**Kick-off: driverless container carrier**

Container terminals want to move boxes between quay crane, stack and rail siding without drivers on the quay. Their automation teams will run a heavy, battery-electric wheeled platform that drives itself. We are to design and build it.

**Load**
- One 40 ft container or two of 20 ft, 70 t in all, to ISO 668 and ISO 1161 (12,192 or 6,058 mm long, 2,438 mm wide).
- Cranes load and unload it from above, so it needs no lift of its own.
- It stops within 30 mm of the crane's mark. A swinging container may strike whatever guides it with 300 J.

**Site**
- Lanes allow 3.7 m of width. With a 2.9 m high container aboard it passes under a 5 m beam.
- It turns within an outer radius of 13.5 m and works equally well both ways, as some lanes are dead ends.
- The paving bears 13 t a wheel, with the load centred and the ground level.
- Outdoors, -25 to 50 °C, IP65. Technicians of up to 100 kg with tools walk on top.

**Duty**
- 35 km/h on the level. Laden, it starts and climbs on short ramps of 5°.
- People work nearby. A laden emergency stop from top speed takes at most 5 s on the level, to IEC 60204-1 category 1.
- Three hours between charges at a mean draw of 65 kW. Staff plug it in by hand at GB/T 20234.3 posts.

**Business**
- 40 a year, at a build cost of about EUR 450,000.
- We are steel fabricators with a modest machine shop. Our cutting table takes sheets of 3,000 x 1,500 mm, and this volume pays for no press tools.

---

**What 92 t does**

I allow 22 t for the vehicle, so 92 t gross. On a 5° ramp it needs 92 t x 9.81 x sin 5° = 79 kN, plus 14 kN of rolling drag at 1.5%: about 92 kN. A 40 ft container loads only its four corners. Two of 20 ft also load the middle.

**1. Eight single wheels**

Six wheels would carry 15.3 t each, over the paving's 13 t. Eight carry 11.5 t. Twin tyres would ease them, but a second 370 mm tyre outside each one takes the width over the tyres from 3,220 to at least 3,960 mm, past the lane. So I use single 14.00-20 port tyres, rated 12 t.

**2. Bogies set in from the corners**

The axles form two tandems, centred 4,400 mm from the middle. There the two loads bend each girder about equally: 172 kN x 1.59 m = 273 kN m upward for a 40 ft container, and 229 kN m downward for two of 20 ft. Bogies under the corners would make the second case about 500 kN m.

Each girder is welded from 12 mm webs and 300 x 20 flanges in S355. At 495 mm deep it sees about 92 MPa from the payload, at a pair of deck screw holes. Between the bogies it deepens to 795 mm. The hydraulic unit, 540 mm high, would otherwise stand above the deck.

**3. Springs that share the load**

Hydraulic suspension would level the platform, but nobody asked for a lift, and it costs cylinders, valves and pump power. Instead, each side of a tandem has five leaves of 130 x 40 on a saddle that rocks on an 85 mm pin. The pack is spring and equaliser in one. At the saddle's edge the leaves see 113 kN x 660 mm / (5 x 130 x 40²/6) = 430 MPa, which calls for tempered spring steel.

The axle tube, 200 x 200 x 16, would see 113 kN x 775 mm / 608 cm³ = 144 MPa alone. Two 140 x 40 chords bring that to 55 MPa, which is kinder to welds loaded on every trip.

**4. Two motors, geared down at the wheel**

The ramp needs 92 kN x 0.625 m / 4 = 14.4 kN m at each of four driven wheels. One motor in each bogie drives its outer axle through 5:1 in the differential and 4:1 in each hub. That gives about 16 kN m peak and 8 kN m lasting a wheel. Driving all eight wheels would double the drive sets, and the ramp asks for a grip of only 0.2 on four. Cost settles it.

The hub stage keeps three quarters of the torque out of the jointed shafts. Without it, a 45 mm shaft would see 805 MPa in shear.

**5. Every wheel steers**

With one bogie fixed, 30° of lock puts the turning centre 9.65 m / tan 30° = 16.7 m away. With all axles steered it lies 8.0 m from the middle line, and the bumper's corner sweeps 12.0 m. The outer axles turn 30° and the inner ones 22°, measured at the outside wheel.

To turn at rest, one bogie's brakes are let off so that its tyres roll round their kingpins. An axle then needs about 2 x 0.7 x 113 kN x 0.37 m / √8 = 21 kN m. Two 80/45 cylinders at 140 bar on 200 mm arms give 23.7 kN m straight ahead.

**6. Catching a container**

- End pads stand 90 mm above the deck. Their lips lead in a container that is 37 mm off lengthwise.
- Middle pads are 70 mm high, which clears the 67 mm handles. They lie 20 mm under the end pads, because I estimate that a 40 ft load bows the frame by 16 mm.
- Sprung pins in the middle pads enter the inner castings of 20 ft containers. A longer container pushes them down if it reaches them.
- Four guide blocks stand 2,480 mm apart, which leaves 21 mm a side. Their top edges are milled back by another 37 - 21 = 16 mm at 45°, to catch as much as the end lips. The lid's screws sit in the webs, clear of the slopes. Each block stands on a shelf between two 25 mm cheeks that run in one piece to the girder, so a knock doesn't pass through the deck rail's 10 mm walls.

**7. Energy at the sides**

Three hours at 65 kW is 195 kWh. Five packs of 35.4 kWh fall short, so there are six, in two strings at 614 V. The room between the girders goes to pumps and converters. The packs therefore hang outside, between the bogies, where a fork draws them out sideways.

**8. A deck of loose plates**

Containers never touch the deck plates, so 5 mm steel is enough. Under 1 kN the widest bay sags about 7 mm. The hatches are 1,496 mm wide, just inside our table's 1,500. The seams stay open, so the electronics below sit in sealed cases of their own.

**9. Stopping near people**

Both ends have cameras, radars, two laser scanners and a pressure-sensing bumper. One safety controller brakes the vehicle at 0.25 g, then cuts torque and sets the spring brakes.

**How it is made**

- Frame, boxes and blocks: laser-, plasma- or flame-cut plate and sawn sections, welded. The deck is laser-cut plate, screwed on. Folded plates need a press brake, but no press tools. Webs are spliced every 2,950 mm to suit the table.
- Deck threads: drilled through the plates into the welded frame, so weld distortion doesn't matter.
- Knuckles, hubs, planet carriers and hub caps: sand castings, then milled. 320 knuckles a year repay a pattern.
- Axle ends: ears, cheeks and cap are welded into a fist and bored in line before the fist joins the axle.
- Axle pins, spindles and gears: turned, hobbed or broached in 42CrMo4 or 16MnCr5, with the bearing seats ground.
- Sensor housings: sintered PA12, as the volume doesn't pay for a mould.
- Bought: motors, differentials, shafts, brakes, wheels, bearings, cylinders, packs, converters and sensors.

**Cables and hoses**

Long runs pass through grommeted slots in the cross members, and none crosses the deck. Lines to a bogie drop near its rocking pin, where it moves least.

**Assembly and service**

1. Weld the frame, bore the spring hangers in line, drill through the deck plates, paint.
2. Build the axles with knuckles, hubs and steering.
3. Clamp on the springs, raise each bogie and pin it, then fit drums and wheels.
4. Install hydraulics, air, inverters and cabinets; lay the cables.
5. Slide in the packs, then fit their service disconnects.
6. Fit blocks, bumpers and sensors; close the deck.

Drums come off without opening the hub's oil bath. Hatches open over every unit between the girders.

**Check against the brief**

- Container sizes: 20 ft met, as two take 12,116 of the 12,220 mm between the end lips; 40 ft missed. A 40 ft one that stands far to one side may bear on the lips beside the middle pads as the frame bows. Lips low enough to clear it would stand only about 20 - 16 = 4 mm above their pads and no longer lead in 20 ft ones, so they must fold down under power for a 40 ft one, on hinges that take the 300 J knock. 70 t: missed. The girder's 92 MPa and the axle's 55 MPa are low beside yield, with their welds' fatigue life still to be worked out, but the lower kingpin ear is a weak spot: I estimate 240 MPa standing and 310 MPa at 1.3 g, close to yield. It must be thicker or of stronger steel, sized for fatigue too; thickness makes the knuckle taller.
- 13 t a wheel: met, 11.5 t. My sum of the pieces comes to 24.6 t rather than 22, which makes it 11.8 t on average and, with the drive sets' weight, about 12.0 t on the outer axles.
- Width, height: met, 3,290 of 3,700 mm over the driven hubs with the wheels straight, and 4,540 of 5,000 mm. At full lock the tyres reach out about 250 mm more a side, so tight turns need room beyond the lane.
- Turning: met, 12.0 of 13.5 m. At full lock the cylinders give only about 19 kN m, so on dry concrete it may have to creep to reach lock.
- Both ways: it drives and steers alike. A single scanner wouldn't see round the other corner, so each end has two. At one end they stand 62 mm lower, so their view is to be tested.
- 35 km/h: met empty, 39 km/h, but missed laden. The tyres have almost no reserve and may need a lower speed. An off-centre load soon passes 12 t a wheel, so a tyre rated for that at 35 km/h is needed; a larger one raises the deck and takes more torque on the ramp and in a stop, where little is left. It also means moving the battery boxes: they begin 810 mm from the nearest axle, and at full lock the present tyre reaches about 765 mm toward them.
- 5° ramp: 14.4 of 16 kN m, or 14.8 at 94.6 t, at peak torque only; lasting torque holds 2.4°. The shaft's spline sees 393 MPa in shear, and 437 at 16 kN m. To be tested, once its fatigue life and the hub teeth's strength are worked out.
- 5 s stop: 4.4 s from 39 km/h at 0.25 g. The wheel brakes give 230 kN against 226 needed at 92 t, or 232 at 94.6 t, so to be tested. That leaves about 0.5 s for the air brakes to respond, a delay I have yet to work out; if they need more, top speed must drop to 35 km/h. The safety relays now drop after 4.5 s at most, so they must wait longer by that delay, or they lock the steering before standstill. Down a 5° ramp the slope takes 81 kN of the 230, which leaves 1.58 m/s² at 94.6 t: 6.9 s from 39 km/h. So the driving computer slows to 20 km/h before a ramp, for a stop in 3.5 s, and a slope sensor in the safety controller enforces that.
- People nearby: not shown. A stop from 39 km/h takes 24 m plus the brakes' delay, and the radars' range isn't specified. They must see that far, or the vehicle must drive slower near people.
- Three hours: missed. 195 of 212 kWh is enough only with new, warm packs that may be drained to 8%. It fails as soon as they age, and even drained flat once capacity drops below 92%. A third string would add 0.9 t in packs alone and has no room yet, so I ask the buyer: may the shift shorten as packs age?
- GB/T charging: met by the GB/T 20234.3 inlet, rated 250 A for a charge at 125 A.
- 30 mm stop: to be tested. The guide blocks leave only 21 mm a side, so without a lead-in the crane might have to trim sideways. With their sloped edges they catch a container that is 21 + 16 = 37 mm off.
- 300 J knock: to be tested. I estimate 160 MPa in the cheeks. The lips on the pads may be struck too, so their strength must be calculated first.
- Walking load: met on the deck: 1 kN under a boot gives about 80 of 235 MPa, with about 7 mm of sag.
- IP65, -25 to 50 °C: to be tested. Packs below 0 °C must warm up before they charge.
- Cost: not costed, so EUR 450,000 isn't shown until the pieces are priced. Two drive sets, leaf springs and flat-cut plate serve it.

**Open points**

The model doesn't have these changes yet, and some sums aren't done.

- Before release: kingpin ear, tyres, folding lips, the safety relays' time limit, and the buyer's answer on the shift, as a no means finding room for a third string.
- Sums still owed: weld fatigue, pad lips, shafts and hub teeth, brake delay, radar range, cost.

design.py (build123d, millimetres) builds the pieces and their assembly, and ends with product, the parts list, where each made piece names the folder of its shop programs. Its other words: bodies: what moves as one, the first standing still; joins: how the copies of a body hold; joints: a tree, each at 0 in the pose drawn; stops: copies that meet at the end of a range; loops: pins that close a linkage; couples: gears, screws, belts and cables; rolls: how it runs on the floor; springs: their two ends; cables: drawn only; order: each copy with the way it comes from, and how far; show: about six seconds of the product at work; along: threaded on before the wire is fixed; bends: pressed aside as the other moves; carries: the load of its use; yearly: how many are made in a year; spec: the ratings, loads, sizes and flows of such a product; drives: what moves each axis; tools: tool points with their payload; tolerances: datums, sizes and fits that matter, by piece. Part 1 of 6:

FILE: design.py
"""Driverless battery-electric container carrier for 70 t, on four steered axles.

X runs across, Y along, Z up. Both ends, and both bogies, are alike but for their fittings: each is laid out once, at -Y.
"""
from collections import defaultdict
from functools import partial
from math import acos, atan, atan2, cos, degrees, hypot, pi, radians, sin, sqrt, tan

from build123d import *


# ---------------------------------------------------------------- sizes: frame and body
LENGTH, HEIGHT, HULL_W = 15205, 1865, 2700
DECK_Z, DECK_T, SEAM = 1550, 5, 4
FRAME_TOP, FRAME_END, BULKHEAD_T = DECK_Z - DECK_T, 6980, 10

# Two plate girders with a deeper belly
GIRDER_X, FLANGE_W, FLANGE_T, WEB_T = 650, 300, 20, 12
GIRDER_LOW, BELLY_LOW, BELLY_Y, KNEE_Y, SPLICE_Y, WEB_SPLICES = 1050, 750, 2350, 2870, 2620, (2950, 5900)
CROSS_T, OUTRIGGER_WEB_T, CROSS_BAR_W, TRAY_T, TRAY_HALF = 10, 20, 100, 6, 600
LOOM_X, LOOM_Z, LOOM_DROP = 540, 1360, 5  # the cables' way through the cross members
LOOM_SLOT, HOSE_SLOT, BATTERY_HOLE_D, PASSAGE_D = (150, 270, 40), (940, 120, 50), 150, 130  # width, height, corner radius
BATTERY_HOLE, TAIL_HOLE = (1520, 1085), (6500, 1150)  # y, z in the girders' webs
HANGER_RIB_Y, HANGER_RIB_T, GUSSET_H = 150, 15, 140  # stiffeners each side of a trunnion
KNEE_T, KNEE_H, KNEE_SNIPE, KNEE_FOOT, KNEE_NECK = 15, 400, 15, (134, 40), (30, 160)  # a stiffener each side of the web where the bottom flange bends down: width and height of its foot and neck

# Deck
RAIL_X, RAIL_W, RAIL_H, RAIL_WALL = 1140, 120, 150, 10  # under the containers' corners, 2,259 apart to ISO 668
DECK_END, DECK_EDGE, STRIP_X = FRAME_END + BULKHEAD_T / 2, RAIL_X + RAIL_W / 2, 1122
HATCH_X = 750
HATCH_SEAMS = (-DECK_END, -5860, -4690, -2420, -685, 515, 3375, 5860, DECK_END)
PANEL_SEAMS = (-DECK_END, -5860, -3555, -685, 1945, 4690, DECK_END)
STATIONS = sorted({*HATCH_SEAMS[1:-1], *PANEL_SEAMS[1:-1]})
LOADED_STATIONS = {"End cross flange": (STATIONS[0], STATIONS[-1]), "Belly cross flange": STATIONS[4:6]}  # those that bear the landing pads
# Landing pads hold a container of 40 ft, or two of 20 ft, clear of the deck's handles; the lips stand 14 beyond its ends (ISO 668)
PAD_W, END_PAD, END_PAD_H, PAD_LIP_Y, MIDDLE_PAD_L, MIDDLE_PAD_H = 100, (5865, 6150), 90, 6110, 460, 70
PAD_STOP_H, PAD_LEAD_H, PAD_LEAD_ANGLE = 20, 50, 25  # the lip stands upright, then leans out: it leads in a container that is set down 37 off
# Sprung pins in the middle pads enter the inner corner castings of 20 ft containers (ISO 1161, hole 124 x 64); a longer one presses them down
CASTING_HOLE, LOCK_PIN_BORE, LOCK_PIN_H, LOCK_PIN_RISE = (1129.5, 139.5), 45, DECK_T + MIDDLE_PAD_H, 28
LOCK_SPRING_D, LOCK_SPRING_WIRE, LOCK_SPRING_COILS, LOCK_SPRING_FREE, LOCK_SPRING_SEAT = 30, 3, 7, 79, 32  # it lifts the pin with 98 N at the top of its stroke
WIPER_D, WIPER_H, PIN_SWITCH_Z, PIN_SWITCH_PLUG = 55, 7, 19, (10, 30)  # a wiper shuts each bore; a switch under the raised pin sees it go down: its plug's stand-off and drop
LOCK_SCREW_L, LOCK_PIN_HOLES = 65, (12.5, 19)  # the shoulder screw that keeps the pin in, and the holes for its shank and head
# Lips beside the middle pads lead in those castings from 37 off, and leave them 5 each way; the pins find their holes within 9
SIDE_LIP_GAP, SIDE_LIP_Y, SIDE_LIP_BACK, SIDE_STOP_H, SIDE_LEAD_H, SIDE_LEAD_ANGLE = 2448, 130, 1275, 10, 38, 40
EDGE_STRIPS = ((MIDDLE_PAD_L / 2, 3050), (3050, END_PAD[0]), (END_PAD[1], DECK_END))
SCREW_PITCH = 800
SCREW_YS = [SCREW_PITCH * (k + 0.5) for k in range(-9, 9)]
RAIL_SCREW_YS = [s * y for s in (-1, 1) for y in (400, 1200, 2000, 2750, 3300, 3600, 4235, 4870, 5170, 5720, 6400, 6910)]
STRAP_YS, STRAP, STRAP_T = (-5720, -4870, -4235, -3600, -2750, 3300, 4870), (124, 70), 3  # straps over the seam between edge strip and side panel
HATCH_SCREW_X, PANEL_SCREW_XS, STRIP_SCREW_X, SEAM_SCREW_XS, SEAM_SCREW_Y = 722, (776, 1101), 1162, (-400, 0, 400), 30
BOLSTERS, BOLSTER_L, BOLSTER_T, BOLSTER_H = (-3750, -2600, -850, 2500, 4900), 560, 40, 100
POCKET_X, POCKET_YS, POCKET, POCKET_SCREWS, POCKET_T = 945, (-5400, -4270, -1660, 2695), (136, 400), (82, 220), 4
BEARER_W, BEARER_T, BEARER_Y = 60, 25, 232  # two bars from girder to rail take the pull of each lashing ring
LIFTED_HATCHES, LIFT_POINT = (4, 6, 8), (400, 250)  # those without a pair of handles have four plugged M12 threads for eye bolts: x, and y from the seam
BASE_T, HANDLE_SCREW, EYE_SCREW, GRIP_SCREW = 8, 66, 36, 100
DOUBLER_T, DOUBLERS = 2, {"Handle base": "Handle doubler", "Eye base": "Eye doubler"}
FLUSH_HEAD = 18  # countersink for M8 to ISO 10642, under the hatches, which lie on the girders
HANDLES = [(s * x, y) for s in (-1, 1) for x, y in ((605, -6305), (605, -5780), (915, -1170), (915, -535), (925, 135), (580, 4090), (995, 4300))] + [(930, -3715), (620, 5655), (-895, 6600)]
BARE_BASES = [(s * x, y) for s in (-1, 1) for x, y in ((590, -5100), (615, -4600), (970, -2250))] + [(-930, -3715), (590, 2825), (-570, 3200), (-890, 5000)]
EYES = [(s * x, y) for s in (-1, 1) for x, y in ((600, -3185), (650, -20))] + [(605, 5005)]
GRIPS, DECK_CAMERA = [(0, -6280), (-390, 6810)], (935, 6190)

# Guide blocks: 2,480 apart for containers 2,438 wide to ISO 668
BLOCK_GAP, BLOCK_W, BLOCK_L, BLOCK_Y, BLOCK_Z, BLOCK_T, BLOCK_SKIN = 2480, 335, 480, 6090, 1585, 25, 6
BLOCK_X, BLOCK_H, BLOCK_HOLE = BLOCK_GAP / 2 + BLOCK_W / 2, HEIGHT - 5 - BLOCK_SKIN - BLOCK_Z, 100
BLOCK_BOLTS = [(x, y) for x in (-110, 20) for y in (-150, 150)]
BLOCK_WEB_Y, BLOCK_WEB_T = 190, 15  # two webs close each block into a box
BLOCK_LEAD = 16  # the long top edges slope back by this, at 45 degrees: with the 21 beside a container, they lead in one that is 37 off
BLOCK_DRAIN, BLOCK_DRAIN_D = (115, 0), 25  # rain that enters by the lid runs out beside the shelf
OUTRIGGER_TIP, OUTRIGGER_T, SHELF_T = 1483, 25, 30
OUTRIGGER_L, CHEEK_YS = BLOCK_L - 2 * OUTRIGGER_T, [BLOCK_Y + s * (BLOCK_L - OUTRIGGER_T) / 2 for s in (-1, 1)]  # the room between a block's two cheeks, and their middle planes
# The cheeks run in one piece from the girder to the block, and the rail is let in between them
RAIL_SPANS = {"End rail": (SPLICE_Y, BLOCK_Y - BLOCK_L / 2), "Block rail": (BLOCK_Y - OUTRIGGER_L / 2, BLOCK_Y + OUTRIGGER_L / 2), "Nose rail": (BLOCK_Y + BLOCK_L / 2, FRAME_END)}

# Noses
FACE_Y, PANEL_X, PANEL_LOW, HEADER_Z, SKIN = 7480, 1156, 886, 1485, 5
POST_X, POST_KNEE, SIDE_X, SIDE_Y, FLOOR_Z, FLOOR_T = 1158, 1196, 1300, 7300, 790, 12
RIB_X, RIB_T, LOCK_ZS, PANEL_LUG = 575, 20, (1027, 910), (1100, 1465)
BLEND_X, BLEND_R, BLEND_DROP = 1095, 400, 14  # the end panel's lower corners curve down to the posts
LAMP, LAMP_W, LAMP_H, LENS_W, LENS_H, LENS_PITCH, LAMP_SCREW = (887, 1347), 344, 150, 98, 120, 104, 130
SLOTS = {"Long": (917, 922, 266, 48, 0), "Short": (1128, 951, 74, 34, 90)}  # x, z, length, width, turn
SLOT_T, SLOT_RIM, SLOT_RECESS, SLOT_PLAY = 5, 5, 2, 1
COVER_Z, COVER_TOP, LUG_H, LEG_LOW, LEG, LEG_PLATE_T = 737, 1010, 100, 580, 100, 25
CORNER_X, CORNER_W, CORNER_D, CORNER_Z, CORNER_H, CORNER_PLATE = 1200, 108, 74, 1380, 214, 6
CORNER_LIDAR, CORNER_CAMERA, CORNER_BAND, CORNER_SCREW_X, CORNER_SCREWS = 152, 54, (93, 128), 1174, (14, 108)
SIDE_FITTINGS = {"Reset button": (7200, 1180), "Side stop button": (7150, 1270), "Side marker": (7200, 1420)}  # y, z
ANTENNAS = {"near": [(s * x, -7135) for s in (-1, 1) for x in (872, 1156)], "far": [(527, 7200)]}
PUCKS = {"near": [(935, -7300), (1025, -7280)], "far": [(-760, 7230), (760, 7230)]}
SCANNERS, LOW_SCANNERS, SCANNER_PCD, SCANNER_BASE_H = [(s * 1018, -7140) for s in (-1, 1)], [(s * 925, 7230) for s in (-1, 1)], 156, 62
STOP_BOX, DECK_VENT, RADIO, LIGHT_SENSOR = (1110, -7330), (0, -7330), (535, 7335), (425, 7200)
NOSE_COVERS, NOSE_COVER, NOSE_COVER_SCREW = [(s * 600, -7385) for s in (-1, 1)], (120, 76), 25  # oval blanks on the near nose: length and width, and the screw's place behind the middle
HEADER_SCREW_XS, NOSE_SCREWS = (-315, 315), [(x, -7015) for x in (-600, -500, -390, 0, 390, 500, 600)] + [(s * x, y) for s in (-1, 1) for x, y in ((190, -7360), (750, -7100))]
CHIN_SCREWS = [(0, 70)] + [(s * x, y) for s in (-1, 1) for x, y in ((300, 85), (340, 70), (620, 70), (770, 85), (865, 85), (980, 70))]

# Bumpers
BUMPER_Z, BUMPER_H, BUMPER_D, BUMPER_HALF, BUMPER_TIP, FOAM_T, BUMPER_FACE_T = 534, 240, 100, 1235, 1266, 20, 4
BUMPER_WALL, BUMPER_R, FOAM_GAP, FOAM_WEB, BUMPER_PIN_D, SWITCH_X = 8, 12, 19.5, 12, 13, 90  # the face presses foam and tube by 0.5
BUMPER_Y = LENGTH / 2 - 4.5 - BUMPER_FACE_T - FOAM_GAP - BUMPER_D / 2
BUMPER_POST, BUMPER_ARM_Z, BUMPER_BOLTS = (715, 7180), 600, 75
BUMPER_SCREWS = [(x, z) for x in (-1212, -700, -240, 240, 700, 1212) for z in (-92, 92)]
BUMPER_PADS, ULTRASONIC_XS, SOUNDER_X = [s * x for s in (-1, 1) for x in (110, 345, 575, 800, 1030, 1120)], (-888, -245, 245, 888), 1010
BRACKET_X, BRACKET_Z, BRACKET_T, BRACKET_POSTS = 1066, 370, 15, (-92, 92)

# Side boxes
BOX_IN, BOX_OUT, BOX_Y, BOX_L, BOX_LOW, BOX_TOP, BOX_T = 860, 1584, -1245, 2990, 405, 1180, 6
RUNNER_H, RUNNER_T, GASKET_T, GASKET_GAP = 45, 30, 3, 2.5  # each pack stands on two runners, with room for a fork between them
BOX_PITCH, BOX_BACK_T = (BOX_L - BOX_T) / 3, 4
DISCONNECT_CUT, DISCONNECT_SCREWS = (70, 110), (32, 82)
BOX_FITTINGS = {"Service disconnect": (1390, 595), "Box vent": (1445, 1130)}  # x, and y from the box's middle
BOX_TOP_SCREWS = [(1555, 460 * k) for k in range(-3, 4)] + [(1465, -1255)]
TAIL_Y, TAIL_L, TAIL_OUT, TAIL_LOW, TAIL_TOP, TAIL_T, TAIL_CHAMFER = 6085, 875, 1607, 760, 1212, 12, 50

# ---------------------------------------------------------------- sizes: running gear
TYRE_D, TYRE_W, TREAD_PITCHES = 1250, 370, 36  # 14.00-20
AXLE_Z = TYRE_D / 2
TRACK, BOGIE_Y, TANDEM = 2850, 4400, 1700
LOCKS = {"outer": 30, "inner": 22}  # steering angle of the wheel on the outside of the turn
ROCK = 5  # the equalisers' travel each way

# Suspension
TRUNNION_Z, TRUNNION_D, TRUNNION_SEAT, BUSH_FLANGE = 640, 85, 100, 4
HANGER_GAP, HANGER_T, HANGER_W = 224, 25, 700
CHEEK_T, CHEEK_OUT, SEAT_T, CLAMP_T = 60, 107, 40, 25
LEAF_W, LEAF_T, LEAF_LENGTHS = 130, 40, (1960, 1960, 1400, 1050, 700)
U_BOLT_X, U_BOLT_Y, U_BOLT_R, U_BOLT_LEG, SADDLE_L = 78, 150, 30, 335, 380
CLAMP_L, CLAMP_BOLTS = 260, [(x, y) for x in (-U_BOLT_X, U_BOLT_X) for y in (-90, 90)]
KEEPER_SCREWS = [(-24, 0), (24, 0)]
BUFFER_H = 100
AXLE_PIN_HOLE = 20.5  # a dowel in each spring seat locates the axle in the main leaves

# Axle, about its middle, with the tie rod at +Y
BEAM, BEAM_WALL, BEAM_R, BEAM_END, BEAM_CAP_T = 200, 16, 32, 910, 40
KINGPIN_X = 1100
EAR_T, EAR_R, EAR_L, FIST_CHEEK_T = 60, 90, KINGPIN_X - BEAM_END, 25
EAR_W, EAR_TAPER_X, EAR_NOSE = 250, -80, 40  # an ear is widest beside its bearing; its nose is round over the angle that the knuckle's wall sweeps
CHORD_W, CHORD_T, CHORD_FLARE = 140, SEAT_T, 230  # the bottom chord flares over the stop lug
HOSE_CLAMP_X, HOSE_Y, HOSE_Z = 760, 125, 16
DIFF_HALF, DIFF_NOSE, DIFF_PILOT, DIFF_RATIO = 220, 330, 96, 5
ARM_FLANGE_D, ARM_FLANGE_T, ARM_PCD, ARM_BOLTS, ARM_HOLE, ARM_DOWEL = 410, 38, 350, 10, 25, (0, 165)
MOTOR_D, MOTOR_L, MOTOR_FLANGE_D, MOTOR_FLANGE_T, MOTOR_PCD, MOTOR_BOLTS = 390, 500, 480, 20, 440, 6
ARM_T, TIE_ARM, TIE_LEAN, RAM_ARM, ANCHOR_X = 40, 330, 15, 200, 430
EYE_W, PIVOT_D, PIVOT_SEAT, ROD_END_REACH, TIE_D, TIE_WALL = 43, 50, 36, 130, 50, 12
PIVOT_FILLET, PIVOT_CHAMFER, PIVOT_HEAD, PIVOT_HEX, PIVOT_WASHER = 1.5, 1.6, (65, 10), (46, 16), (25, 60, 8)
RAM_BORE, RAM_ROD, RAM_BACK, RAM_FRONT, RAM_PISTON = 80, 45, 125, 435, 50
STOP_RADIUS, STOP_SET_BACK, STOP_LUG_T = 220, 30, 60
SENSOR_POST, SENSOR_Z, SENSOR_ARM_T, SENSOR_PLUG = (-150, 0), 272, 3, (55, 16)  # the encoder's underside; its plug's reach and height

# Wheel end: z runs outward along the spindle from the kingpin, x up
KNUCKLE_IN, KNUCKLE_OUT, KNUCKLE_R, KNUCKLE_HALF_W = 165, 225, 100, 125
WALL_IN, WALL_OUT, SPINDLE_PILOT = 95, 140, 130
KINGPIN_D, KINGPIN_COLLAR, KINGPIN_SHOULDER, SHIM_T, SHIELD_T = 80.02, 95, 163, 1, 0.5  # the seat is m5
KINGPIN_END = KNUCKLE_OUT - SHIM_T
KINGPIN_BEARING, WHEEL_BEARING = (80, 140, 46, 35), (120, 180, 48, 38)  # 33216 and 33024: bore, outside, width, cup's width
EAR_BORE, HUB_SEAT, SPINDLE_SEAT = 139.97, 179.96, 119.98  # N7, N7 and g6
EAR_CAP_D, EAR_CAP_T, NIPPLE_X = 125, 8, -15
CAP_T, CAP_BOLTS = 20, [(x, y) for x in (-52, 52) for y in (-52, 52)]
ARM_DOWEL_D, ARM_DOWEL_L, ARM_DOWEL_PCD = 25, 70, 148  # four hardened dowels take the steering torque: 145 MPa of shear at 21 kN m
ARM_DOWEL_SEAT = ARM_DOWEL_D - 0.03  # they hang in the knuckle by a press fit
SPINDLE_FLANGE_D, SPINDLE_FLANGE_Z, SPINDLE_PCD, SPINDLE_BOLTS, SPINDLE_BORE, SEAL_D = 236, 165, 195, 12, 50, 150
SHAFT_SEAL_D, SHAFT_SEAL_T = 62, 8
JOINT_SEAL, BUSH_DEPTH = (65, 85, 10), 15  # each side of the shafts' joint, a seal stands before the sunk bush: shaft, outside, width
BRAKE_PLATE_T, BRAKE_D, BRAKE_W, CHAMBER_Y, CHAMBER_PORTS, PORT_H = 12, 410, 120, 205, (-25, 65), 85  # the ports of the spring and the service chamber
HUB_IN, BEARING_IN, BEARING_OUT, HUB_FLANGE_Z, HUB_FACE = 191, 205, 370, 345, 375
HUB_FLANGE_D, HUB_SPIGOT, HUB_SPIGOT_H, O_RING_GROOVE = 396, 264, 4, (280, 291, 3.1)
HEX_AF, HEX_END, SPINDLE_END, NUT_D, SPINDLE_FILLET = 104, 404, 427, 100, 1.5
KEYWAY_W, KEYWAY_DEPTH, KEYWAY_R, TAB_WASHER_T = 14, 6.5, 3, 1.75
STUD_PCD, STUDS, WHEEL_PILOT, STUD_D, STUD_L = 335, 10, 281, 22, 110  # wheel face to ISO 4107: M22 x 1.5 in holes of 26
COVER_FLANGE_D, COVER_FLANGE_T, DRUM_WEB_T, DISC_T = 369, 18, 14, 16
MODULE, SUN_TEETH, PLANET_TEETH, PLANETS, BACKLASH = 4, 18, 18, 3, 0.3
RING_TEETH = SUN_TEETH + 2 * PLANET_TEETH
HUB_RATIO = 1 + RING_TEETH / SUN_TEETH
PLANET_R = MODULE * (SUN_TEETH + PLANET_TEETH) / 2
RING_D, RING_Z, GEAR_Z, GEAR_W, WASHER_T = 250, 382, 451, 64, 1.5
RING_TEETH_Z, RING_CLIP_D, RING_CLIP_T, RING_GROOVE_W = RING_Z + 7, 218, 2, 2.1
PLATE_Z, PLATE_T, COVER_FLOOR, CARRIER_FLOOR, COVER_END, HUB_CAP_FLOOR, HUB_CAP_END = 431, 18, 517, 523, 545, 446, 462
PLANET_PIN, PLANET_PIN_END, PLANET_PIN_PRESS, PLANET_BORE = 32, 25, 0.06, 40
CARRIER_HEAD, COVER_HEAD = 33.6, 22.4  # countersinks for M16 and M10 to ISO 10642
SLEEVE_D, SLEEVE_L, SLEEVE_WALL, POST_THREAD = 21, 18, 2, 42  # a spring pin to ISO 13337 round each screw takes the plate's torque into the post
SPLINE = (8, 36, 40, 7)  # ISO 14, 8 x 36 x 40: keys, minor and major diameter, width
SHAFT_D, SHAFT_BUSH = 45, (56, 40, 70, 4)  # bush: outside, length, flange, flange's thickness
WHEEL_Z = TRACK / 2 - KINGPIN_X

# ---------------------------------------------------------------- features
CUT = Mode.SUBTRACT
STAND = (Align.CENTER, Align.CENTER, Align.MIN)
PITCH = {3: 0.5, 4: 0.7, 5: 0.8, 6: 1, 8: 1.25, 10: 1.5, 12: 1.75, 16: 2, 20: 2.5, 24: 3}
CLEAR = {3: 3.4, 4: 4.5, 5: 5.5, 6: 6.6, 8: 9, 10: 11, 12: 13.5, 16: 17.5, 20: 22, 24: 26}
X, Y, Z = Vector(1, 0, 0), Vector(0, 1, 0), Vector(0, 0, 1)
SIDES, THROUGH = (-1, 1), 1200


def at(x=0, y=0, z=0, up=Z, along=None):
    """A place: its z axis points "up", its x axis "along"."""
    return Location(Plane((x, y, z), x_dir=along or (Y if abs(up.X) > 0.9 else X), z_dir=up))


def ring(count, d, start=0):
    return [(d / 2 * cos(radians(start + 360 * k / count)), d / 2 * sin(radians(start + 360 * k / count))) for k in range(count)]


def grid(xs, ys):
    return [(x, y) for x in xs for y in ys]


def corners(x, y):
    return grid((-x, x), (-y, y))


def round_opening(d):
    return (d, d, d / 2)


def outline(points):
    """A face through the points (x, y) or (x, y, corner radius)."""
    with BuildSketch(mode=Mode.PRIVATE) as sketch:
        Polygon(*[p[:2] for p in points], align=None)
        for x, y, r in (p for p in points if len(p) > 2):
            fillet(sketch.vertices().sort_by_distance((x, y, 0))[0], r)
    return sketch.sketch


def hull(circles):
    """The face that wraps the circles (x, y, r), which are given anticlockwise."""
    turns = [atan2(b[1] - a[1], b[0] - a[0]) - acos((a[2] - b[2]) / hypot(b[0] - a[0], b[1] - a[1])) for a, b in zip(circles, circles[1:] + circles[:1])]
    edges = []
    for k, (x, y, r) in enumerate(circles):
        before, after, (nx, ny, nr) = turns[k - 1], turns[k], circles[(k + 1) % len(circles)]
        rim = [(x + r * cos(t), y + r * sin(t)) for t in (before, before + (after - before) % (2 * pi) / 2, after)]
        edges += [Edge.make_three_point_arc(*rim), Edge.make_line(rim[2], (nx + nr * cos(after), ny + nr * sin(after)))]
    return Face(Wire(edges))


def slab(face, t, on=Location(), mode=Mode.ADD):
    """Extrudes a face, or the outline through a list of points, up from the place "on"."""
    extrude(on * (outline(face) if isinstance(face, list) else face), amount=t, dir=Plane(on).z_dir, mode=mode)


def block(x0, x1, y0, y1, z0, z1, r=0, mode=Mode.ADD):
    slab([(x, y, r)[:3 if r else 2] for x, y in ((x0, y0), (x1, y0), (x1, y1), (x0, y1))], z1 - z0, Pos(0, 0, z0), mode)


def rods(points, d, z0, z1, on=Location(), mode=Mode.ADD):
    with Locations(*[on * Pos(x, y, z0) for x, y in points]):
        Cylinder(d / 2, z1 - z0, align=STAND, mode=mode)


def rod(d, z0, z1, on=Location(), mode=Mode.ADD):
    rods([(0, 0)], d, z0, z1, on, mode)


def holes(points, d, depth=None, on=Location()):
    """Through holes, or holes that go down from the place "on"."""
    if points:
        with Locations(*[on * Pos(x, y, 0 if depth else THROUGH) for x, y in points]):
            Hole(d / 2, depth or 2 * THROUGH)


def tapped(points, d, depth, on):
    """Blind threads, with the core hole that the tap needs below them."""
    holes(points, d, depth, on)
    holes(points, d - PITCH[d], depth + 3 * PITCH[d], on)


def turned(profile, on=Location(), mode=Mode.ADD):
    """Revolves the points (r, z) about the z axis of "on"."""
    revolve(on * Location(Plane.XZ) * outline(profile), Axis(on.position, Plane(on).z_dir), mode=mode)


def box_tube(w, h, wall, r, length):
    """A rectangular hollow section along z, from 0."""
    block(-w / 2, w / 2, -h / 2, h / 2, 0, length, r)
    block(wall - w / 2, w / 2 - wall, wall - h / 2, h / 2 - wall, 0, length, r - wall, CUT)


def folded(points, t):
    """The section of a sheet whose left face runs through the points; each bend has an inside radius of 1.5 t."""
    steps = [(Vector(*b) - Vector(*a)).normalized() for a, b in zip(points, points[1:])]
    rights = [Vector(s.Y, -s.X) for s in (steps[0], *steps, steps[-1])]
    near, far = [], []
    for k, p in enumerate(points):
        a, b = rights[k], rights[k + 1]
        q, turn = Vector(*p) + (a + b) * t / (1 + a.dot(b)), a.cross(b).Z
        radii = () if abs(turn) < 1e-6 else (1.5 * t, 2.5 * t) if turn > 0 else (2.5 * t, 1.5 * t)
        near.append((*p, *radii[:1]))
        far.append((q.X, q.Y, *radii[1:]))
    return outline(near + far[::-1])


def teeth(count, thin, tip=1, root=1.25):
    """An involute wheel of 20 degrees with a tooth on +x, thinned by "thin", with the roots that a hob leaves; tip and root in modules."""
    pitch, slant, nose = MODULE * count / 2, radians(20), 0.2 * MODULE
    base, top, deep = pitch * cos(slant), pitch + tip * MODULE, root * MODULE - nose
    land = pi * MODULE / 4 + thin / 2 - root * MODULE * tan(slant) - nose * tan(pi / 4 - slant / 2)
    involute = lambda r: tan(acos(base / r)) - acos(base / r)
    half = lambda r: (pi * MODULE / 2 - thin) / (2 * pitch) + involute(pitch) - involute(r)
    spot = lambda r, a: Vector(r * cos(a), r * sin(a))
    foot = []
    for lean in map(radians, (0, 30, 50, 62, 70)):
        x, y = deep * tan(lean) + nose * sin(lean), pitch - deep - nose * cos(lean)
        foot.append((hypot(x, y), pi / count - atan2(x, y) + (deep * tan(lean) - land) / pitch))
    flank = [foot[-1]] + [(r, half(r)) for r in (foot[-1][0] + (top - foot[-1][0]) * f for f in (0.1, 0.3, 0.6, 1))]
    edges = []
    for a in (2 * pi * k / count for k in range(count)):
        edges += [Edge.make_spline([spot(r, a + s * b) for r, b in curve]) for s in SIDES for curve in (foot, flank)]
        edges.append(Edge.make_three_point_arc(*[spot(top, a + s * half(top)) for s in (-1, 0, 1)]))
        edges.append(Edge.make_three_point_arc(*[spot(foot[0][0], a + b) for b in (foot[0][1], pi / count, 2 * pi / count - foot[0][1])]))
    return Face(Wire(edges))


def splines(play):
    """The sun's straight-sided splines, smaller by "play" a side."""
    keys, minor, major, width = SPLINE
    with BuildSketch(mode=Mode.PRIVATE) as sketch:
        with PolarLocations(0, keys // 2, angular_range=180):
            Rectangle(2 * major, width - 2 * play)
        Circle(major / 2 - play, mode=Mode.INTERSECT)
        Circle(minor / 2 - play)
    return sketch.sketch


# ---------------------------------------------------------------- the list of pieces
S235, S355, CRMO, MNCR, IRON = "mild steel S235", "structural steel S355", "alloy steel 42CrMo4", "case-hardening steel 16MnCr5", "ductile iron"
WHITE, GREY, DARK, BLACK, YELLOW = "#e9eaec paint", "#77787a paint", "#38393c paint", "#1b1b1c paint", "#f0a800 paint"
ZINC, STEEL, CASE, RUBBER = "zinc steel", "steel", "#1b1b1c plastic", "black rubber"
PIECES, SHAPES = {}, {}


def piece(name, **entry):
    """Lists the piece that the function below it models."""
    def enter(make):
        PIECES[name], SHAPES[name] = entry, make
        return make
    return enter


def made(name, material, finish, **more):
    return piece(name, folder=name.lower().replace(" ", "_"), material=material, finish=finish, **more)


def bought(name, what, finish, kg=None, material="steel", **more):
    return piece(name, bought=what, finish=finish, material=material, **({"grams": round(1000 * kg)} if kg else {}), **more)


def thread(male, d, start, end, pitch=None):
    return {"male": male, "d": d, "pitch": pitch or PITCH[d], "from": list(start), "to": list(end)}


# ---------------------------------------------------------------- frame
UNDER_FLANGE, ON_FLANGE = FRAME_TOP - FLANGE_T, GIRDER_LOW + FLANGE_T
WEB_IN, WEB_OUT = GIRDER_X - WEB_T / 2, GIRDER_X + WEB_T / 2
END_MIDDLE, END_L = (SPLICE_Y + FRAME_END) / 2, FRAME_END - SPLICE_Y
SLOPE = atan((GIRDER_LOW - BELLY_LOW) / (KNEE_Y - BELLY_Y))


def screw_ys(y0, y1, origin=0, row=SCREW_YS):
    return [y - origin for y in row if y0 < y < y1]


def flange(y0, y1, points=(), d=0):
    with BuildPart() as part:
        block(-FLANGE_W / 2, FLANGE_W / 2, y0, y1, 0, FLANGE_T)
        holes(points, d)
    return part.part


FLANGE_SCREW_XS = (HATCH_SCREW_X - GIRDER_X, PANEL_SCREW_XS[0] - GIRDER_X)


@made("Middle top flange", S355, WHITE)
def make_middle_top_flange():
    return flange(-SPLICE_Y, SPLICE_Y, grid(FLANGE_SCREW_XS, screw_ys(-SPLICE_Y, SPLICE_Y)), 10)


@made("End top flange", S355, WHITE)
def make_end_top_flange():
    return flange(-END_L / 2, END_L / 2, grid(FLANGE_SCREW_XS, screw_ys(SPLICE_Y, FRAME_END, END_MIDDLE)), 10)


@made("Belly flange", S355, WHITE)
def make_belly_flange():
    return flange(-BELLY_Y, BELLY_Y)


@made("End bottom flange", S355, WHITE)
def make_end_bottom_flange():
    return flange(KNEE_Y, FRAME_END, [(0, BOGIE_Y + s * TANDEM / 2) for s in SIDES], 16)


SLOPE_L = (KNEE_Y - BELLY_Y) / cos(SLOPE)


@made("Slope flange", S355, WHITE)
def make_slope_flange():
    skew = FLANGE_T * tan(SLOPE)
    with BuildPart() as part:
        slab([(0, 0), (-skew, -FLANGE_T), (SLOPE_L - skew, -FLANGE_T), (SLOPE_L, 0)], FLANGE_W, at(x=-FLANGE_W / 2, up=X))
    return part.part


@made("Belly web", S355, WHITE)
def make_belly_web():
    low = BELLY_LOW + FLANGE_T
    with BuildPart() as part:
        slab([(0, low), (BELLY_Y, low), (KNEE_Y, ON_FLANGE), (WEB_SPLICES[0], ON_FLANGE), (WEB_SPLICES[0], UNDER_FLANGE), (0, UNDER_FLANGE)], WEB_T)
        holes([BATTERY_HOLE], BATTERY_HOLE_D)
    return part.part


@made("Bogie web", S355, WHITE)
def make_bogie_web():
    with BuildPart() as part:
        block(*WEB_SPLICES, ON_FLANGE, UNDER_FLANGE, 0, WEB_T)
    return part.part


@made("End web", S355, WHITE)
def make_end_web():
    with BuildPart() as part:
        block(WEB_SPLICES[1], FRAME_END, ON_FLANGE, UNDER_FLANGE, 0, WEB_T)
        holes([TAIL_HOLE], PASSAGE_D)
    return part.part


def opening(x, y, size):
    w, h, r = size
    block(x - w / 2, x + w / 2, y - h / 2, y + h / 2, -1, 50, r, CUT)


def loom_slots():
    for s in SIDES:
        opening(s * LOOM_X, LOOM_Z - LOOM_DROP, LOOM_SLOT)


@made("Cross web", S355, WHITE)
def make_cross_web():
    with BuildPart() as part:
        w, cope = WEB_IN, 25  # the copes clear the girders' welds
        right = [(w - cope, ON_FLANGE), (w, ON_FLANGE + cope), (w, UNDER_FLANGE - cope), (w - cope, UNDER_FLANGE)]
        slab(right + [(-x, z) for x, z in right[::-1]], CROSS_T)
        loom_slots()
        holes([(s * 200, (ON_FLANGE + UNDER_FLANGE) / 2) for s in SIDES], 270)
    return part.part


@made("Cross bar", S355, WHITE)
def make_cross_bar():
    with BuildPart() as part:
        block(FLANGE_W / 2 - GIRDER_X, GIRDER_X - FLANGE_W / 2, -CROSS_BAR_W / 2, CROSS_BAR_W / 2, 0, FLANGE_T)
        holes(grid(SEAM_SCREW_XS, (-SEAM_SCREW_Y, SEAM_SCREW_Y)), 10)
    return part.part


def cross_flange(half):
    with BuildPart() as part:
        block(-half, half, -CROSS_BAR_W / 2, CROSS_BAR_W / 2, 0, FLANGE_T)
    return part.part


@made("End cross flange", S355, WHITE)
def make_end_cross_flange():
    return cross_flange(GIRDER_X - FLANGE_W / 2)


@made("Belly cross flange", S355, WHITE)
def make_belly_cross_flange():
    return cross_flange(WEB_IN)


@made("Pocket bearer", S355, WHITE)
def make_pocket_bearer():
    with BuildPart() as part:
        block(GIRDER_X + FLANGE_W / 2, RAIL_X - RAIL_W / 2, -BEARER_W / 2, BEARER_W / 2, 0, BEARER_T)
        holes([(POCKET_X + s * POCKET_SCREWS[0], POCKET_SCREWS[1] - BEARER_Y) for s in SIDES], 12)
    return part.part


GIRDER_TOE = GIRDER_X + FLANGE_W / 2
OUTRIGGER_ROOT = [(GIRDER_TOE, FRAME_TOP), (GIRDER_TOE, UNDER_FLANGE), (WEB_OUT + 25, UNDER_FLANGE), (WEB_OUT, UNDER_FLANGE - 25), (WEB_OUT, ON_FLANGE + 25), (WEB_OUT + 25, ON_FLANGE), (GIRDER_TOE - 30, ON_FLANGE)]


@made("Outrigger web", S355, WHITE)
def make_outrigger_web():
    rail = RAIL_X - RAIL_W / 2
    with BuildPart() as part:
        slab([*OUTRIGGER_ROOT, (GIRDER_TOE + 60, 1250, 100), (rail, FRAME_TOP - RAIL_H + 12), (rail, FRAME_TOP)], OUTRIGGER_WEB_T)
    return part.part


def rail(y0, y1, more=(), drained=False):
    length, ys = y1 - y0, screw_ys(y0, y1, (y0 + y1) / 2, RAIL_SCREW_YS)
    with BuildPart() as part:
        box_tube(RAIL_W, RAIL_H, RAIL_WALL, 12, length)
        holes(grid((PANEL_SCREW_XS[1] - RAIL_X, STRIP_SCREW_X - RAIL_X), ys) + list(more), 10, RAIL_WALL + 1, at(y=RAIL_H / 2, z=length / 2, up=Y))
        holes([(0, 0)] * drained, 9, RAIL_WALL + 1, at(y=-RAIL_H / 2, z=length / 2, up=-Y))
    return part.part


@made("Middle rail", S355, WHITE)
def make_middle_rail():
    return rail(-SPLICE_Y, SPLICE_Y, [(CASTING_HOLE[0] - RAIL_X, s * CASTING_HOLE[1]) for s in SIDES])


@made("End rail", S355, WHITE)
def make_end_rail():
    return rail(*RAIL_SPANS["End rail"])


@made("Block rail", S355, WHITE)
def make_block_rail():
    return rail(*RAIL_SPANS["Block rail"], drained=True)


@made("Nose rail", S355, WHITE)
def make_nose_rail():
    return rail(*RAIL_SPANS["Nose rail"])


@made("Bolster pad", S355, WHITE)
def make_bolster_pad():
    half = BOLSTER_L / 2
    with BuildPart() as part:
        slab([(0, -half), (BOLSTER_T, BOLSTER_T - half), (BOLSTER_T, half - BOLSTER_T), (0, half)], BOLSTER_H)
    return part.part


@made("End landing pad", S355, WHITE)
def make_end_landing_pad():
    (y0, y1), seat = END_PAD, DECK_T + END_PAD_H
    top, lead = seat + PAD_STOP_H + PAD_LEAD_H, PAD_LEAD_H * tan(radians(PAD_LEAD_ANGLE))
    with BuildPart() as part:
        slab([(y0, 0), (y1, 0), (y1, top), (PAD_LIP_Y + lead, top), (PAD_LIP_Y, seat + PAD_STOP_H), (PAD_LIP_Y, seat, 5), (y0, seat, 10)], PAD_W)
    return part.part


@made("Middle landing pad", S355, WHITE)
def make_middle_landing_pad():
    half, seat, pins = MIDDLE_PAD_L / 2, DECK_T + MIDDLE_PAD_H, [s * CASTING_HOLE[1] for s in SIDES]
    with BuildPart() as part:  # lower than the end pads, so that a long container spans it as the frame bends
        slab([(-half, 0), (half, 0), (half, seat, 10), (-half, seat, 10)], PAD_W)
        holes(grid(pins, [0]), LOCK_PIN_BORE, seat, at(y=seat, z=PAD_W / 2, up=Y))
        holes(grid(pins, [0]), WIPER_D, WIPER_H, at(y=seat, z=PAD_W / 2, up=Y))
        rods(grid(pins, [PIN_SWITCH_Z]), 12, 0, PAD_W / 2, mode=CUT)
        for y in pins:  # drains
            block(y - 12, y + 12, -10, 8, 0, PAD_W, 6, CUT)
    return part.part


@made("Pad lip", S355, WHITE)
def make_pad_lip():
    pad, face, seat, low = CASTING_HOLE[0] + PAD_W / 2, SIDE_LIP_GAP / 2, DECK_Z + MIDDLE_PAD_H, FRAME_TOP - RAIL_H + 12
    top, lead = seat + SIDE_STOP_H + SIDE_LEAD_H, SIDE_LEAD_H * tan(radians(SIDE_LEAD_ANGLE))
    with BuildPart() as part:  # it lies against the pad, and hooks down the rail's outer wall
        slab([(pad, FRAME_TOP), (DECK_EDGE, FRAME_TOP), (DECK_EDGE, low), (DECK_EDGE + 20, low), (SIDE_LIP_BACK, FRAME_TOP), (SIDE_LIP_BACK, top, 8), (face + lead, top),
              (face, seat + SIDE_STOP_H), (face, seat - 8, 5), (pad, seat - 8)], PAD_W)
    return part.part


LOCK_PIN_D, PIN_SWITCH_L = LOCK_PIN_BORE - 0.5, (PAD_W - LOCK_PIN_BORE) / 2 - 0.5


@bought("Pin wiper", "metal-cased rod wiper 45 x 55 x 7, polyurethane", RUBBER, material="TPU")
def make_pin_wiper():
    with BuildPart() as part:
        turned([(WIPER_D / 2 - 3, 0), (WIPER_D / 2, 0), (WIPER_D / 2, WIPER_H - 1), (LOCK_PIN_D / 2, WIPER_H - 0.5), (LOCK_PIN_D / 2, WIPER_H - 2)])
    return part.part


@bought("Pin switch", "inductive proximity switch M12 x 1, flush, range 2 mm, 24 V, with lock nut and swivelling plug, IP69K", STEEL, 0.04, "stainless steel 304", threads=[thread(True, 12, (0, 0, 0), (0, 0, -PIN_SWITCH_L), 1)])
def make_pin_switch():
    stand, drop = PIN_SWITCH_PLUG
    with BuildPart() as part:
        rod(12, -PIN_SWITCH_L, stand + 6)
        hexagon(17, 0, 4)
        rod(10, 0, drop, at(z=stand, up=-Y))
    return part.part


@made("Container pin", "steel C45", ZINC)
def make_container_pin():
    r, floor = LOCK_PIN_D / 2, LOCK_SCREW_L - LOCK_PIN_RISE
    with BuildPart() as part:
        turned([(0, 0), (r - 1, 0), (r, 1), (r, LOCK_PIN_H - 6), (r - 4, LOCK_PIN_H), (0, LOCK_PIN_H)])
        holes([(0, 0)], LOCK_PIN_HOLES[0])
        holes([(0, 0)], LOCK_PIN_HOLES[1], LOCK_PIN_H - floor, at(z=LOCK_PIN_H))
        holes([(0, 0)], LOCK_SPRING_D + 2, LOCK_SPRING_SEAT, at(up=-Z))
    return part.part


@made("Container pin spring", "stainless steel 304", STEEL)
def make_container_pin_spring():
    with BuildPart() as part:
        rod(LOCK_SPRING_D, 0, LOCK_PIN_RISE + LOCK_SPRING_SEAT)
        holes([(0, 0)], LOCK_SPRING_D - 2 * LOCK_SPRING_WIRE)
    return part.part


@bought("Shoulder screw, thread lock", "shoulder screw ISO 7379, 12 x 65, M10", ZINC, threads=[thread(True, 10, (0, 0, 0), (0, 0, -16))])
def make_shoulder_screw():
    with BuildPart() as part:
        turned([(0, -16), (5, -16), (5, 0), (6, 0), (6, LOCK_SCREW_L), (9, LOCK_SCREW_L), (9, LOCK_SCREW_L + 9), (0, LOCK_SCREW_L + 9)])
        hexagon(6, LOCK_SCREW_L + 4, LOCK_SCREW_L + 9, CUT)
    return part.part


HANGER_CLAMPS = [(-110, 110), (110, 110), (-230, 350), (230, 350)]  # for the welding jig and the mill's table


@made("Spring hanger", S355, WHITE)
def make_spring_hanger():
    rise = GIRDER_LOW - TRUNNION_Z
    with BuildPart() as part:
        slab([(-HANGER_W / 2, rise), (-HANGER_W / 2, rise - 40), (-70, -95, 90), (70, -95, 90), (HANGER_W / 2, rise - 40), (HANGER_W / 2, rise)], HANGER_T)
        holes([(0, 0)], TRUNNION_D)
        holes(HANGER_CLAMPS, CLEAR[6])
    return part.part


HANGER_IN = GIRDER_X - HANGER_GAP / 2 - HANGER_T


@made("Hanger rib", S355, WHITE)
def make_hanger_rib():
    toe, face, low = GIRDER_X + FLANGE_W / 2, HANGER_IN + HANGER_GAP + 2 * HANGER_T, TRUNNION_Z + 60
    with BuildPart() as part:  # stiffens the web, and reaches round the flange to brace the outer hanger
        slab([(WEB_OUT, ON_FLANGE + 25), (WEB_OUT + 25, ON_FLANGE), (toe + 2, ON_FLANGE), (toe + 2, GIRDER_LOW - 10), (face, GIRDER_LOW - 25), (face, low), (face + 25, low),
              (toe + 85, ON_FLANGE, 100), (toe - 50, UNDER_FLANGE), (WEB_OUT + 25, UNDER_FLANGE), (WEB_OUT, UNDER_FLANGE - 25)], HANGER_RIB_T)
    return part.part


@made("Hanger gusset", S355, WHITE)
def make_hanger_gusset():
    toe, top = GIRDER_X - FLANGE_W / 2 + 10, ON_FLANGE + GUSSET_H
    with BuildPart() as part:  # over the inner hanger, and under the cables
        slab([(toe, ON_FLANGE), (WEB_IN - 20, ON_FLANGE), (WEB_IN, ON_FLANGE + 20), (WEB_IN, top), (WEB_IN - 40, top), (toe, ON_FLANGE + 30)], HANGER_RIB_T)
    return part.part


@made("Knee stiffener", S355, WHITE)
def make_knee_stiffener():
    (foot, toe), (neck, rise) = KNEE_FOOT, KNEE_NECK
    with BuildPart() as part:  # its foot holds the flange flat; its neck leaves the cables their way, and stops short of the top flange, which is in tension
        slab([(0, KNEE_SNIPE), (KNEE_SNIPE, 0), (foot, 0), (foot, toe), (neck, rise, 60), (neck, KNEE_H, KNEE_SNIPE), (0, KNEE_H)], KNEE_T)
    return part.part


@made("Hanger tie", S355, WHITE)
def make_hanger_tie():
    with BuildPart() as part:
        box_tube(200, 150, 10, 20, 2 * HANGER_IN)
    return part.part


# Where the bought units stand on their trays: x, y, and half the spacing of their four bolts
FEET = {"Control cabinet": (0, -6420, 270, 160), "Traction inverter": (215, -5350, 215, 170), "Steering valves": (-270, -5130, 125, 120), "Brake valve": (-270, -5560, 95, 50),
        "Air tank": (0, -4125, 165, 300), "Buffer battery": (0, -2120, 280, 100), "Power distributor": (0, -1520, 370, 220), "Auxiliary converter": (0, -960, 270, 150),
        "Air compressor": (0, -100, 320, 170), "Hydraulic power unit": (0, 1060, 400, 370), "Accumulator": (0, 1710, 220, 140)}
TANK_X, HOSE_SLOT_Y = 200, -4830


def feet(name, shift=0):
    x, y, a, b = FEET[name]
    return [(x + shift + u, y + v) for u, v in corners(a, b)]


# The bolts of each tray by their size, and the units on 614 V, each of which is bonded to a bolt beside one foot
TRAY_BOLTS = {"Cabinet tray": {8: feet("Control cabinet")}, "Drive tray": {8: feet("Brake valve"), 12: feet("Traction inverter") + feet("Steering valves")},
              "Tank tray": {12: feet("Air tank", -TANK_X) + feet("Air tank", TANK_X)}, "Power tray": {12: feet("Buffer battery") + feet("Power distributor") + feet("Auxiliary converter")},
              "Pump tray": {12: feet("Air compressor") + feet("Hydraulic power unit") + feet("Accumulator")}}
BONDED, EARTH_STEP = {"Drive tray": ("Traction inverter",), "Power tray": ("Power distributor", "Auxiliary converter"), "Pump tray": ("Air compressor", "Hydraulic power unit")}, 50
for name, units in BONDED.items():
    TRAY_BOLTS[name].setdefault(8, []).extend((x + a, y + b + EARTH_STEP) for x, y, a, b in map(FEET.get, units))


def tray(name, y0, y1):
    block(-TRAY_HALF, TRAY_HALF, y0, y1, 0, TRAY_T, 30)
    for d, points in TRAY_BOLTS[name].items():
        holes(points, CLEAR[d])


@made("Cabinet tray", S235, WHITE)
def make_cabinet_tray():
    with BuildPart() as part:
        tray("Cabinet tray", -6780, -6060)
    return part.part


@made("Drive tray", S235, WHITE)
def make_drive_tray():
    with BuildPart() as part:
        tray("Drive tray", -5830, -4720)
        opening(0, HOSE_SLOT_Y, HOSE_SLOT)
    return part.part


@made("Tank tray", S235, WHITE)
def make_tank_tray():
    with BuildPart() as part:
        tray("Tank tray", -4500, -3750)
        for s in SIDES:  # round the hangers' gussets
            opening(s * TRAY_HALF, HANGER_RIB_Y - BOGIE_Y, (220, 50, 10))
    return part.part


@made("Power tray", S235, WHITE)
def make_power_tray():
    with BuildPart() as part:
        tray("Power tray", -2320, -740)
    return part.part


@made("Pump tray", S235, WHITE)
def make_pump_tray():
    with BuildPart() as part:
        tray("Pump tray", -380, 1900)
    return part.part

# ---------------------------------------------------------------- deck
# What stands on the deck: its foot, the loop on it and that loop's turn, where, and its bolts
DECK_FITTINGS = [("Handle base", "Handle loop", 0, HANDLES, grid((-HANDLE_SCREW, HANDLE_SCREW), [0])), ("Handle base", None, 0, BARE_BASES, grid((-HANDLE_SCREW, HANDLE_SCREW), [0])),
                 ("Eye base", "Handle loop", 90, EYES, grid((-EYE_SCREW, EYE_SCREW), [0])), ("Grip plate", "Grip loop", 0, GRIPS, grid((-GRIP_SCREW, GRIP_SCREW), [0])),
                 ("Camera plate", None, 0, [DECK_CAMERA], grid((-GRIP_SCREW, GRIP_SCREW), [0]))]


def within(points, xs, ys):
    return [(x, y) for x, y in points if min(xs) < x < max(xs) and ys[0] < y < ys[1]]


def fitting_bolts(xs, ys):
    return [(x + u, y + v) for *_, spots, bolts in DECK_FITTINGS for x, y in within(spots, xs, ys) for u, v in bolts]


PAD_SPANS = [(-END_PAD[1], 10 - END_PAD[0]), (-MIDDLE_PAD_L / 2, MIDDLE_PAD_L / 2), (END_PAD[0] - 10, END_PAD[1])]


def seam_screws(n, xs):
    return grid(xs, (HATCH_SEAMS[n - 1] + SEAM_SCREW_Y, HATCH_SEAMS[n] - SEAM_SCREW_Y))


def hatch_screws(n):
    """Those without a washer: along the girders, and in the middle of each seam."""
    return grid((-HATCH_SCREW_X, HATCH_SCREW_X), screw_ys(*HATCH_SEAMS[n - 1:n + 1])) + seam_screws(n, SEAM_SCREW_XS[1:2])


def lift_points(n):
    y0, y1 = HATCH_SEAMS[n - 1:n + 1]
    return grid((-LIFT_POINT[0], LIFT_POINT[0]), (y0 + LIFT_POINT[1], y1 - 1.5 * LIFT_POINT[1])) * (n in LIFTED_HATCHES)


def make_hatch(n):
    """The nth hatch from the near end, where it lies."""
    y0, y1 = HATCH_SEAMS[n - 1:n + 1]
    with BuildPart() as part:
        block(SEAM / 2 - HATCH_X, HATCH_X - SEAM / 2, y0 + SEAM / 2, y1 - SEAM / 2, 0, DECK_T, 6)
        holes(hatch_screws(n) + seam_screws(n, SEAM_SCREW_XS[::2]), CLEAR[10])
        holes(lift_points(n), CLEAR[12])
        for x, y in fitting_bolts((-HATCH_X, HATCH_X), (y0, y1)):
            with Locations(at(x, y, up=-Z)):
                CounterSinkHole(CLEAR[8] / 2, FLUSH_HEAD / 2, counter_sink_angle=90)
    return part.part


def make_side_panel(n, side=1):
    """The nth side panel of the right side; turned over, it serves on the left. The last differs from side to side."""
    y0, y1 = PANEL_SEAMS[n - 1:n + 1]
    x0, x1 = sorted((side * (HATCH_X + SEAM / 2), side * (STRIP_X - SEAM / 2)))
    with BuildPart() as part:
        block(x0, x1, y0 + SEAM / 2, y1 - SEAM / 2, 0, DECK_T, 6)
        for x, row in zip(PANEL_SCREW_XS, (SCREW_YS, RAIL_SCREW_YS)):
            holes(grid([side * x], screw_ys(y0, y1, row=row)), CLEAR[10])
        for a, b in (span for span in PAD_SPANS if y0 < sum(span) / 2 < y1):
            block(*sorted((side * (RAIL_X - RAIL_W / 2 - SEAM / 2), side * DECK_EDGE)), a - SEAM / 2, b + SEAM / 2, 0, DECK_T, mode=CUT)
        for y in screw_ys(y0, y1, row=(-CASTING_HOLE[1], CASTING_HOLE[1])):  # round the pin switches' plugs
            block(CASTING_HOLE[0] - PAD_W / 2 - 20, DECK_EDGE, y - 12, y + 12, 0, DECK_T, 5, CUT)
        holes(fitting_bolts((x0, x1), (y0, y1)), CLEAR[8])
        holes(within([DECK_CAMERA], (x0, x1), (y0, y1)), 30)
        for y in (y for y in POCKET_YS if y0 < y < y1):
            block(POCKET_X - POCKET[0] / 2, POCKET_X + POCKET[0] / 2, y - POCKET[1] / 2, y + POCKET[1] / 2, 0, DECK_T, 15, CUT)
            holes([(POCKET_X + u, y + v) for u, v in corners(*POCKET_SCREWS)], CLEAR[12])
    return part.part


for n in range(1, len(HATCH_SEAMS)):
    made(f"Hatch {n}", S235, WHITE)(partial(make_hatch, n))
for n in range(1, len(PANEL_SEAMS)):
    made(f"Side panel {n}", S235, WHITE)(partial(make_side_panel, n))
made("Side panel 6 left", S235, WHITE)(partial(make_side_panel, 6, -1))


def make_edge_strip(n):
    """The nth strip from the middle, on the far right; turned over or round, it serves at the other three corners."""
    y0, y1 = EDGE_STRIPS[n - 1]
    with BuildPart() as part:
        block(STRIP_X + SEAM / 2, DECK_EDGE, y0 + SEAM / 2, y1 - SEAM / 2, 0, DECK_T, 4)
        holes(grid([STRIP_SCREW_X], screw_ys(y0, y1, row=RAIL_SCREW_YS)), CLEAR[10])
    return part.part


for n in range(1, len(EDGE_STRIPS) + 1):
    made(f"Edge strip {n}", S355, WHITE)(partial(make_edge_strip, n))


@made("Seam strap", S235, ZINC)
def make_seam_strap():
    middle = (PANEL_SCREW_XS[1] + STRIP_SCREW_X) / 2
    with BuildPart() as part:
        block(middle - STRAP[0] / 2, middle + STRAP[0] / 2, -STRAP[1] / 2, STRAP[1] / 2, 0, STRAP_T, 15)
        holes(grid((PANEL_SCREW_XS[1], STRIP_SCREW_X), [0]), CLEAR[10])
    return part.part


def base_plate(half_w, half_l, screw_x):
    block(-half_w, half_w, -half_l, half_l, 0, BASE_T, 12)
    holes([(-screw_x, 0), (screw_x, 0)], CLEAR[8])


@made("Handle base", S235, YELLOW)
def make_handle_base():
    with BuildPart() as part:
        base_plate(80, 40, HANDLE_SCREW)
    return part.part


@made("Eye base", S235, YELLOW)
def make_eye_base():
    with BuildPart() as part:
        base_plate(50, 65, EYE_SCREW)
    return part.part


def doubler(half_w, y0, y1, screw_x):
    with BuildPart() as part:
        block(-half_w, half_w, y0, y1, 0, DOUBLER_T, 8)
        holes([(-screw_x, 0), (screw_x, 0)], CLEAR[8])
    return part.part


@made("Handle doubler", S235, WHITE)
def make_handle_doubler():
    return doubler(95, -75, 150, HANDLE_SCREW)


@made("Eye doubler", S235, WHITE)
def make_eye_doubler():
    return doubler(68, -150, 300, EYE_SCREW)


@made("Grip plate", S235, GREY)
def make_grip_plate():
    with BuildPart() as part:
        base_plate(120, 110, GRIP_SCREW)
    return part.part


@made("Camera plate", S235, DARK)
def make_camera_plate():
    with BuildPart() as part:
        base_plate(140, 170, GRIP_SCREW)
        holes([(0, 0)], 16)
    return part.part


LOOPS_OF_ROD = {"Handle loop": (14, 45, 50, 28), "Grip loop": (16, 62, 52, 30)}  # rod, half the span, height and radius of the middle line


def loop(d, half, high, r):
    with BuildPart() as part:
        with BuildLine(Plane.XZ):
            FilletPolyline((-half, 0), (-half, high), (half, high), (half, 0), radius=r)
        with BuildSketch(Plane((-half, 0, 0))):
            Circle(d / 2)
        sweep()
    return part.part


@made("Handle loop", "stainless steel 304", "#8d8f92 paint")
def make_handle_loop():
    return loop(*LOOPS_OF_ROD["Handle loop"])


@made("Grip loop", "stainless steel 304", "#8d8f92 paint")
def make_grip_loop():
    return loop(*LOOPS_OF_ROD["Grip loop"])


@bought("Lashing pocket", "recessed lashing ring in its pan, 5 t", "#7c7d80 paint", 5.5, inside="#2a2a2c paint")
def make_lashing_pocket():
    w, l = POCKET[0] / 2 - 1, POCKET[1] / 2 - 1
    with BuildPart() as part:
        block(-97, 97, -240, 240, 0, POCKET_T, 20)
        block(-w, w, -l, l, -45, 0, 15)
        block(4 - w, w - 4, 4 - l, l - 4, -41, POCKET_T, 11, CUT)
        block(-30, 30, -75, 75, -41, -20, 10)
        with Locations(at(z=-15, up=X)):
            Torus(52, 11)
        block(-20, 20, -80, 80, -90, -45, mode=CUT)
        holes(corners(*POCKET_SCREWS), CLEAR[12])
    return part.part


# ---------------------------------------------------------------- guide blocks
BLOCK_CORE, BLOCK_EDGE, BLOCK_BAR = BLOCK_L / 2 - BLOCK_SKIN, (BLOCK_W - BLOCK_T) / 2, 30
BLOCK_ROWS = (BLOCK_T / 2, BLOCK_H / 2, BLOCK_H - BLOCK_BAR / 2)
BLOCK_FACE_SCREWS = grid((-BLOCK_EDGE, 0, BLOCK_EDGE), BLOCK_ROWS)
BLOCK_BEVEL, BLOCK_LID_XS = BLOCK_LEAD - BLOCK_SKIN, (-120, 0, 120)  # the walls' share of the slope, the lid's edge being the rest; the lid is screwed to the webs
BLOCK_LID_SCREWS = grid(BLOCK_LID_XS, (-BLOCK_WEB_Y, BLOCK_WEB_Y))
SHELF_Z = BLOCK_Z - SHELF_T
OUTRIGGER_EDGE = [(OUTRIGGER_TIP, SHELF_Z), (OUTRIGGER_TIP, 1520), (1435, 1442)]
OUTRIGGER_SCREWS = grid(range(1275, 1426, 50), [1530]) + [(1385, 1470)]


@made("Outrigger cheek", S355, GREY)
def make_outrigger_cheek():
    low = TAIL_TOP + 35
    with BuildPart() as part:  # behind the nose it is 300 deep, and passes over the tail box to the girder's bottom flange; its top edge sweeps down to the deck without a notch
        slab([*OUTRIGGER_ROOT, (BOX_IN - 10, low, 120), (1280, low, 150), (1390, 1430), *OUTRIGGER_EDGE[:0:-1], (OUTRIGGER_TIP, BLOCK_Z), (1300, BLOCK_Z), (1230, FRAME_TOP, 110)], OUTRIGGER_T)
        holes([(1310, 1465)], 40)  # drain
        holes(OUTRIGGER_SCREWS, 8)
    return part.part


@made("Outrigger cover", S235, GREY)
def make_outrigger_cover():
    with BuildPart() as part:
        slab([(1450, 1578, 5), (1450, 1510), (1415, 1452, 5), (1250, 1428, 5), (1250, 1578, 5)], 3)
        holes(OUTRIGGER_SCREWS, CLEAR[8])
    return part.part


STRAP_FOLD = [*[(x - 3, z + 3 * (z < SHELF_Z)) for x, z in OUTRIGGER_EDGE], (DECK_EDGE + 2, FRAME_TOP - RAIL_H + 16)]


@made("Outrigger strap", S235, GREY)
def make_outrigger_strap():
    with BuildPart() as part:
        slab(folded(STRAP_FOLD, SKIN), OUTRIGGER_L)
    return part.part


@made("Outrigger shelf", S355, GREY)
def make_outrigger_shelf():
    with BuildPart() as part:
        block(-BLOCK_W / 2, OUTRIGGER_TIP - BLOCK_X, -OUTRIGGER_L / 2, OUTRIGGER_L / 2, 0, SHELF_T)
        holes(BLOCK_BOLTS, 20)
    return part.part
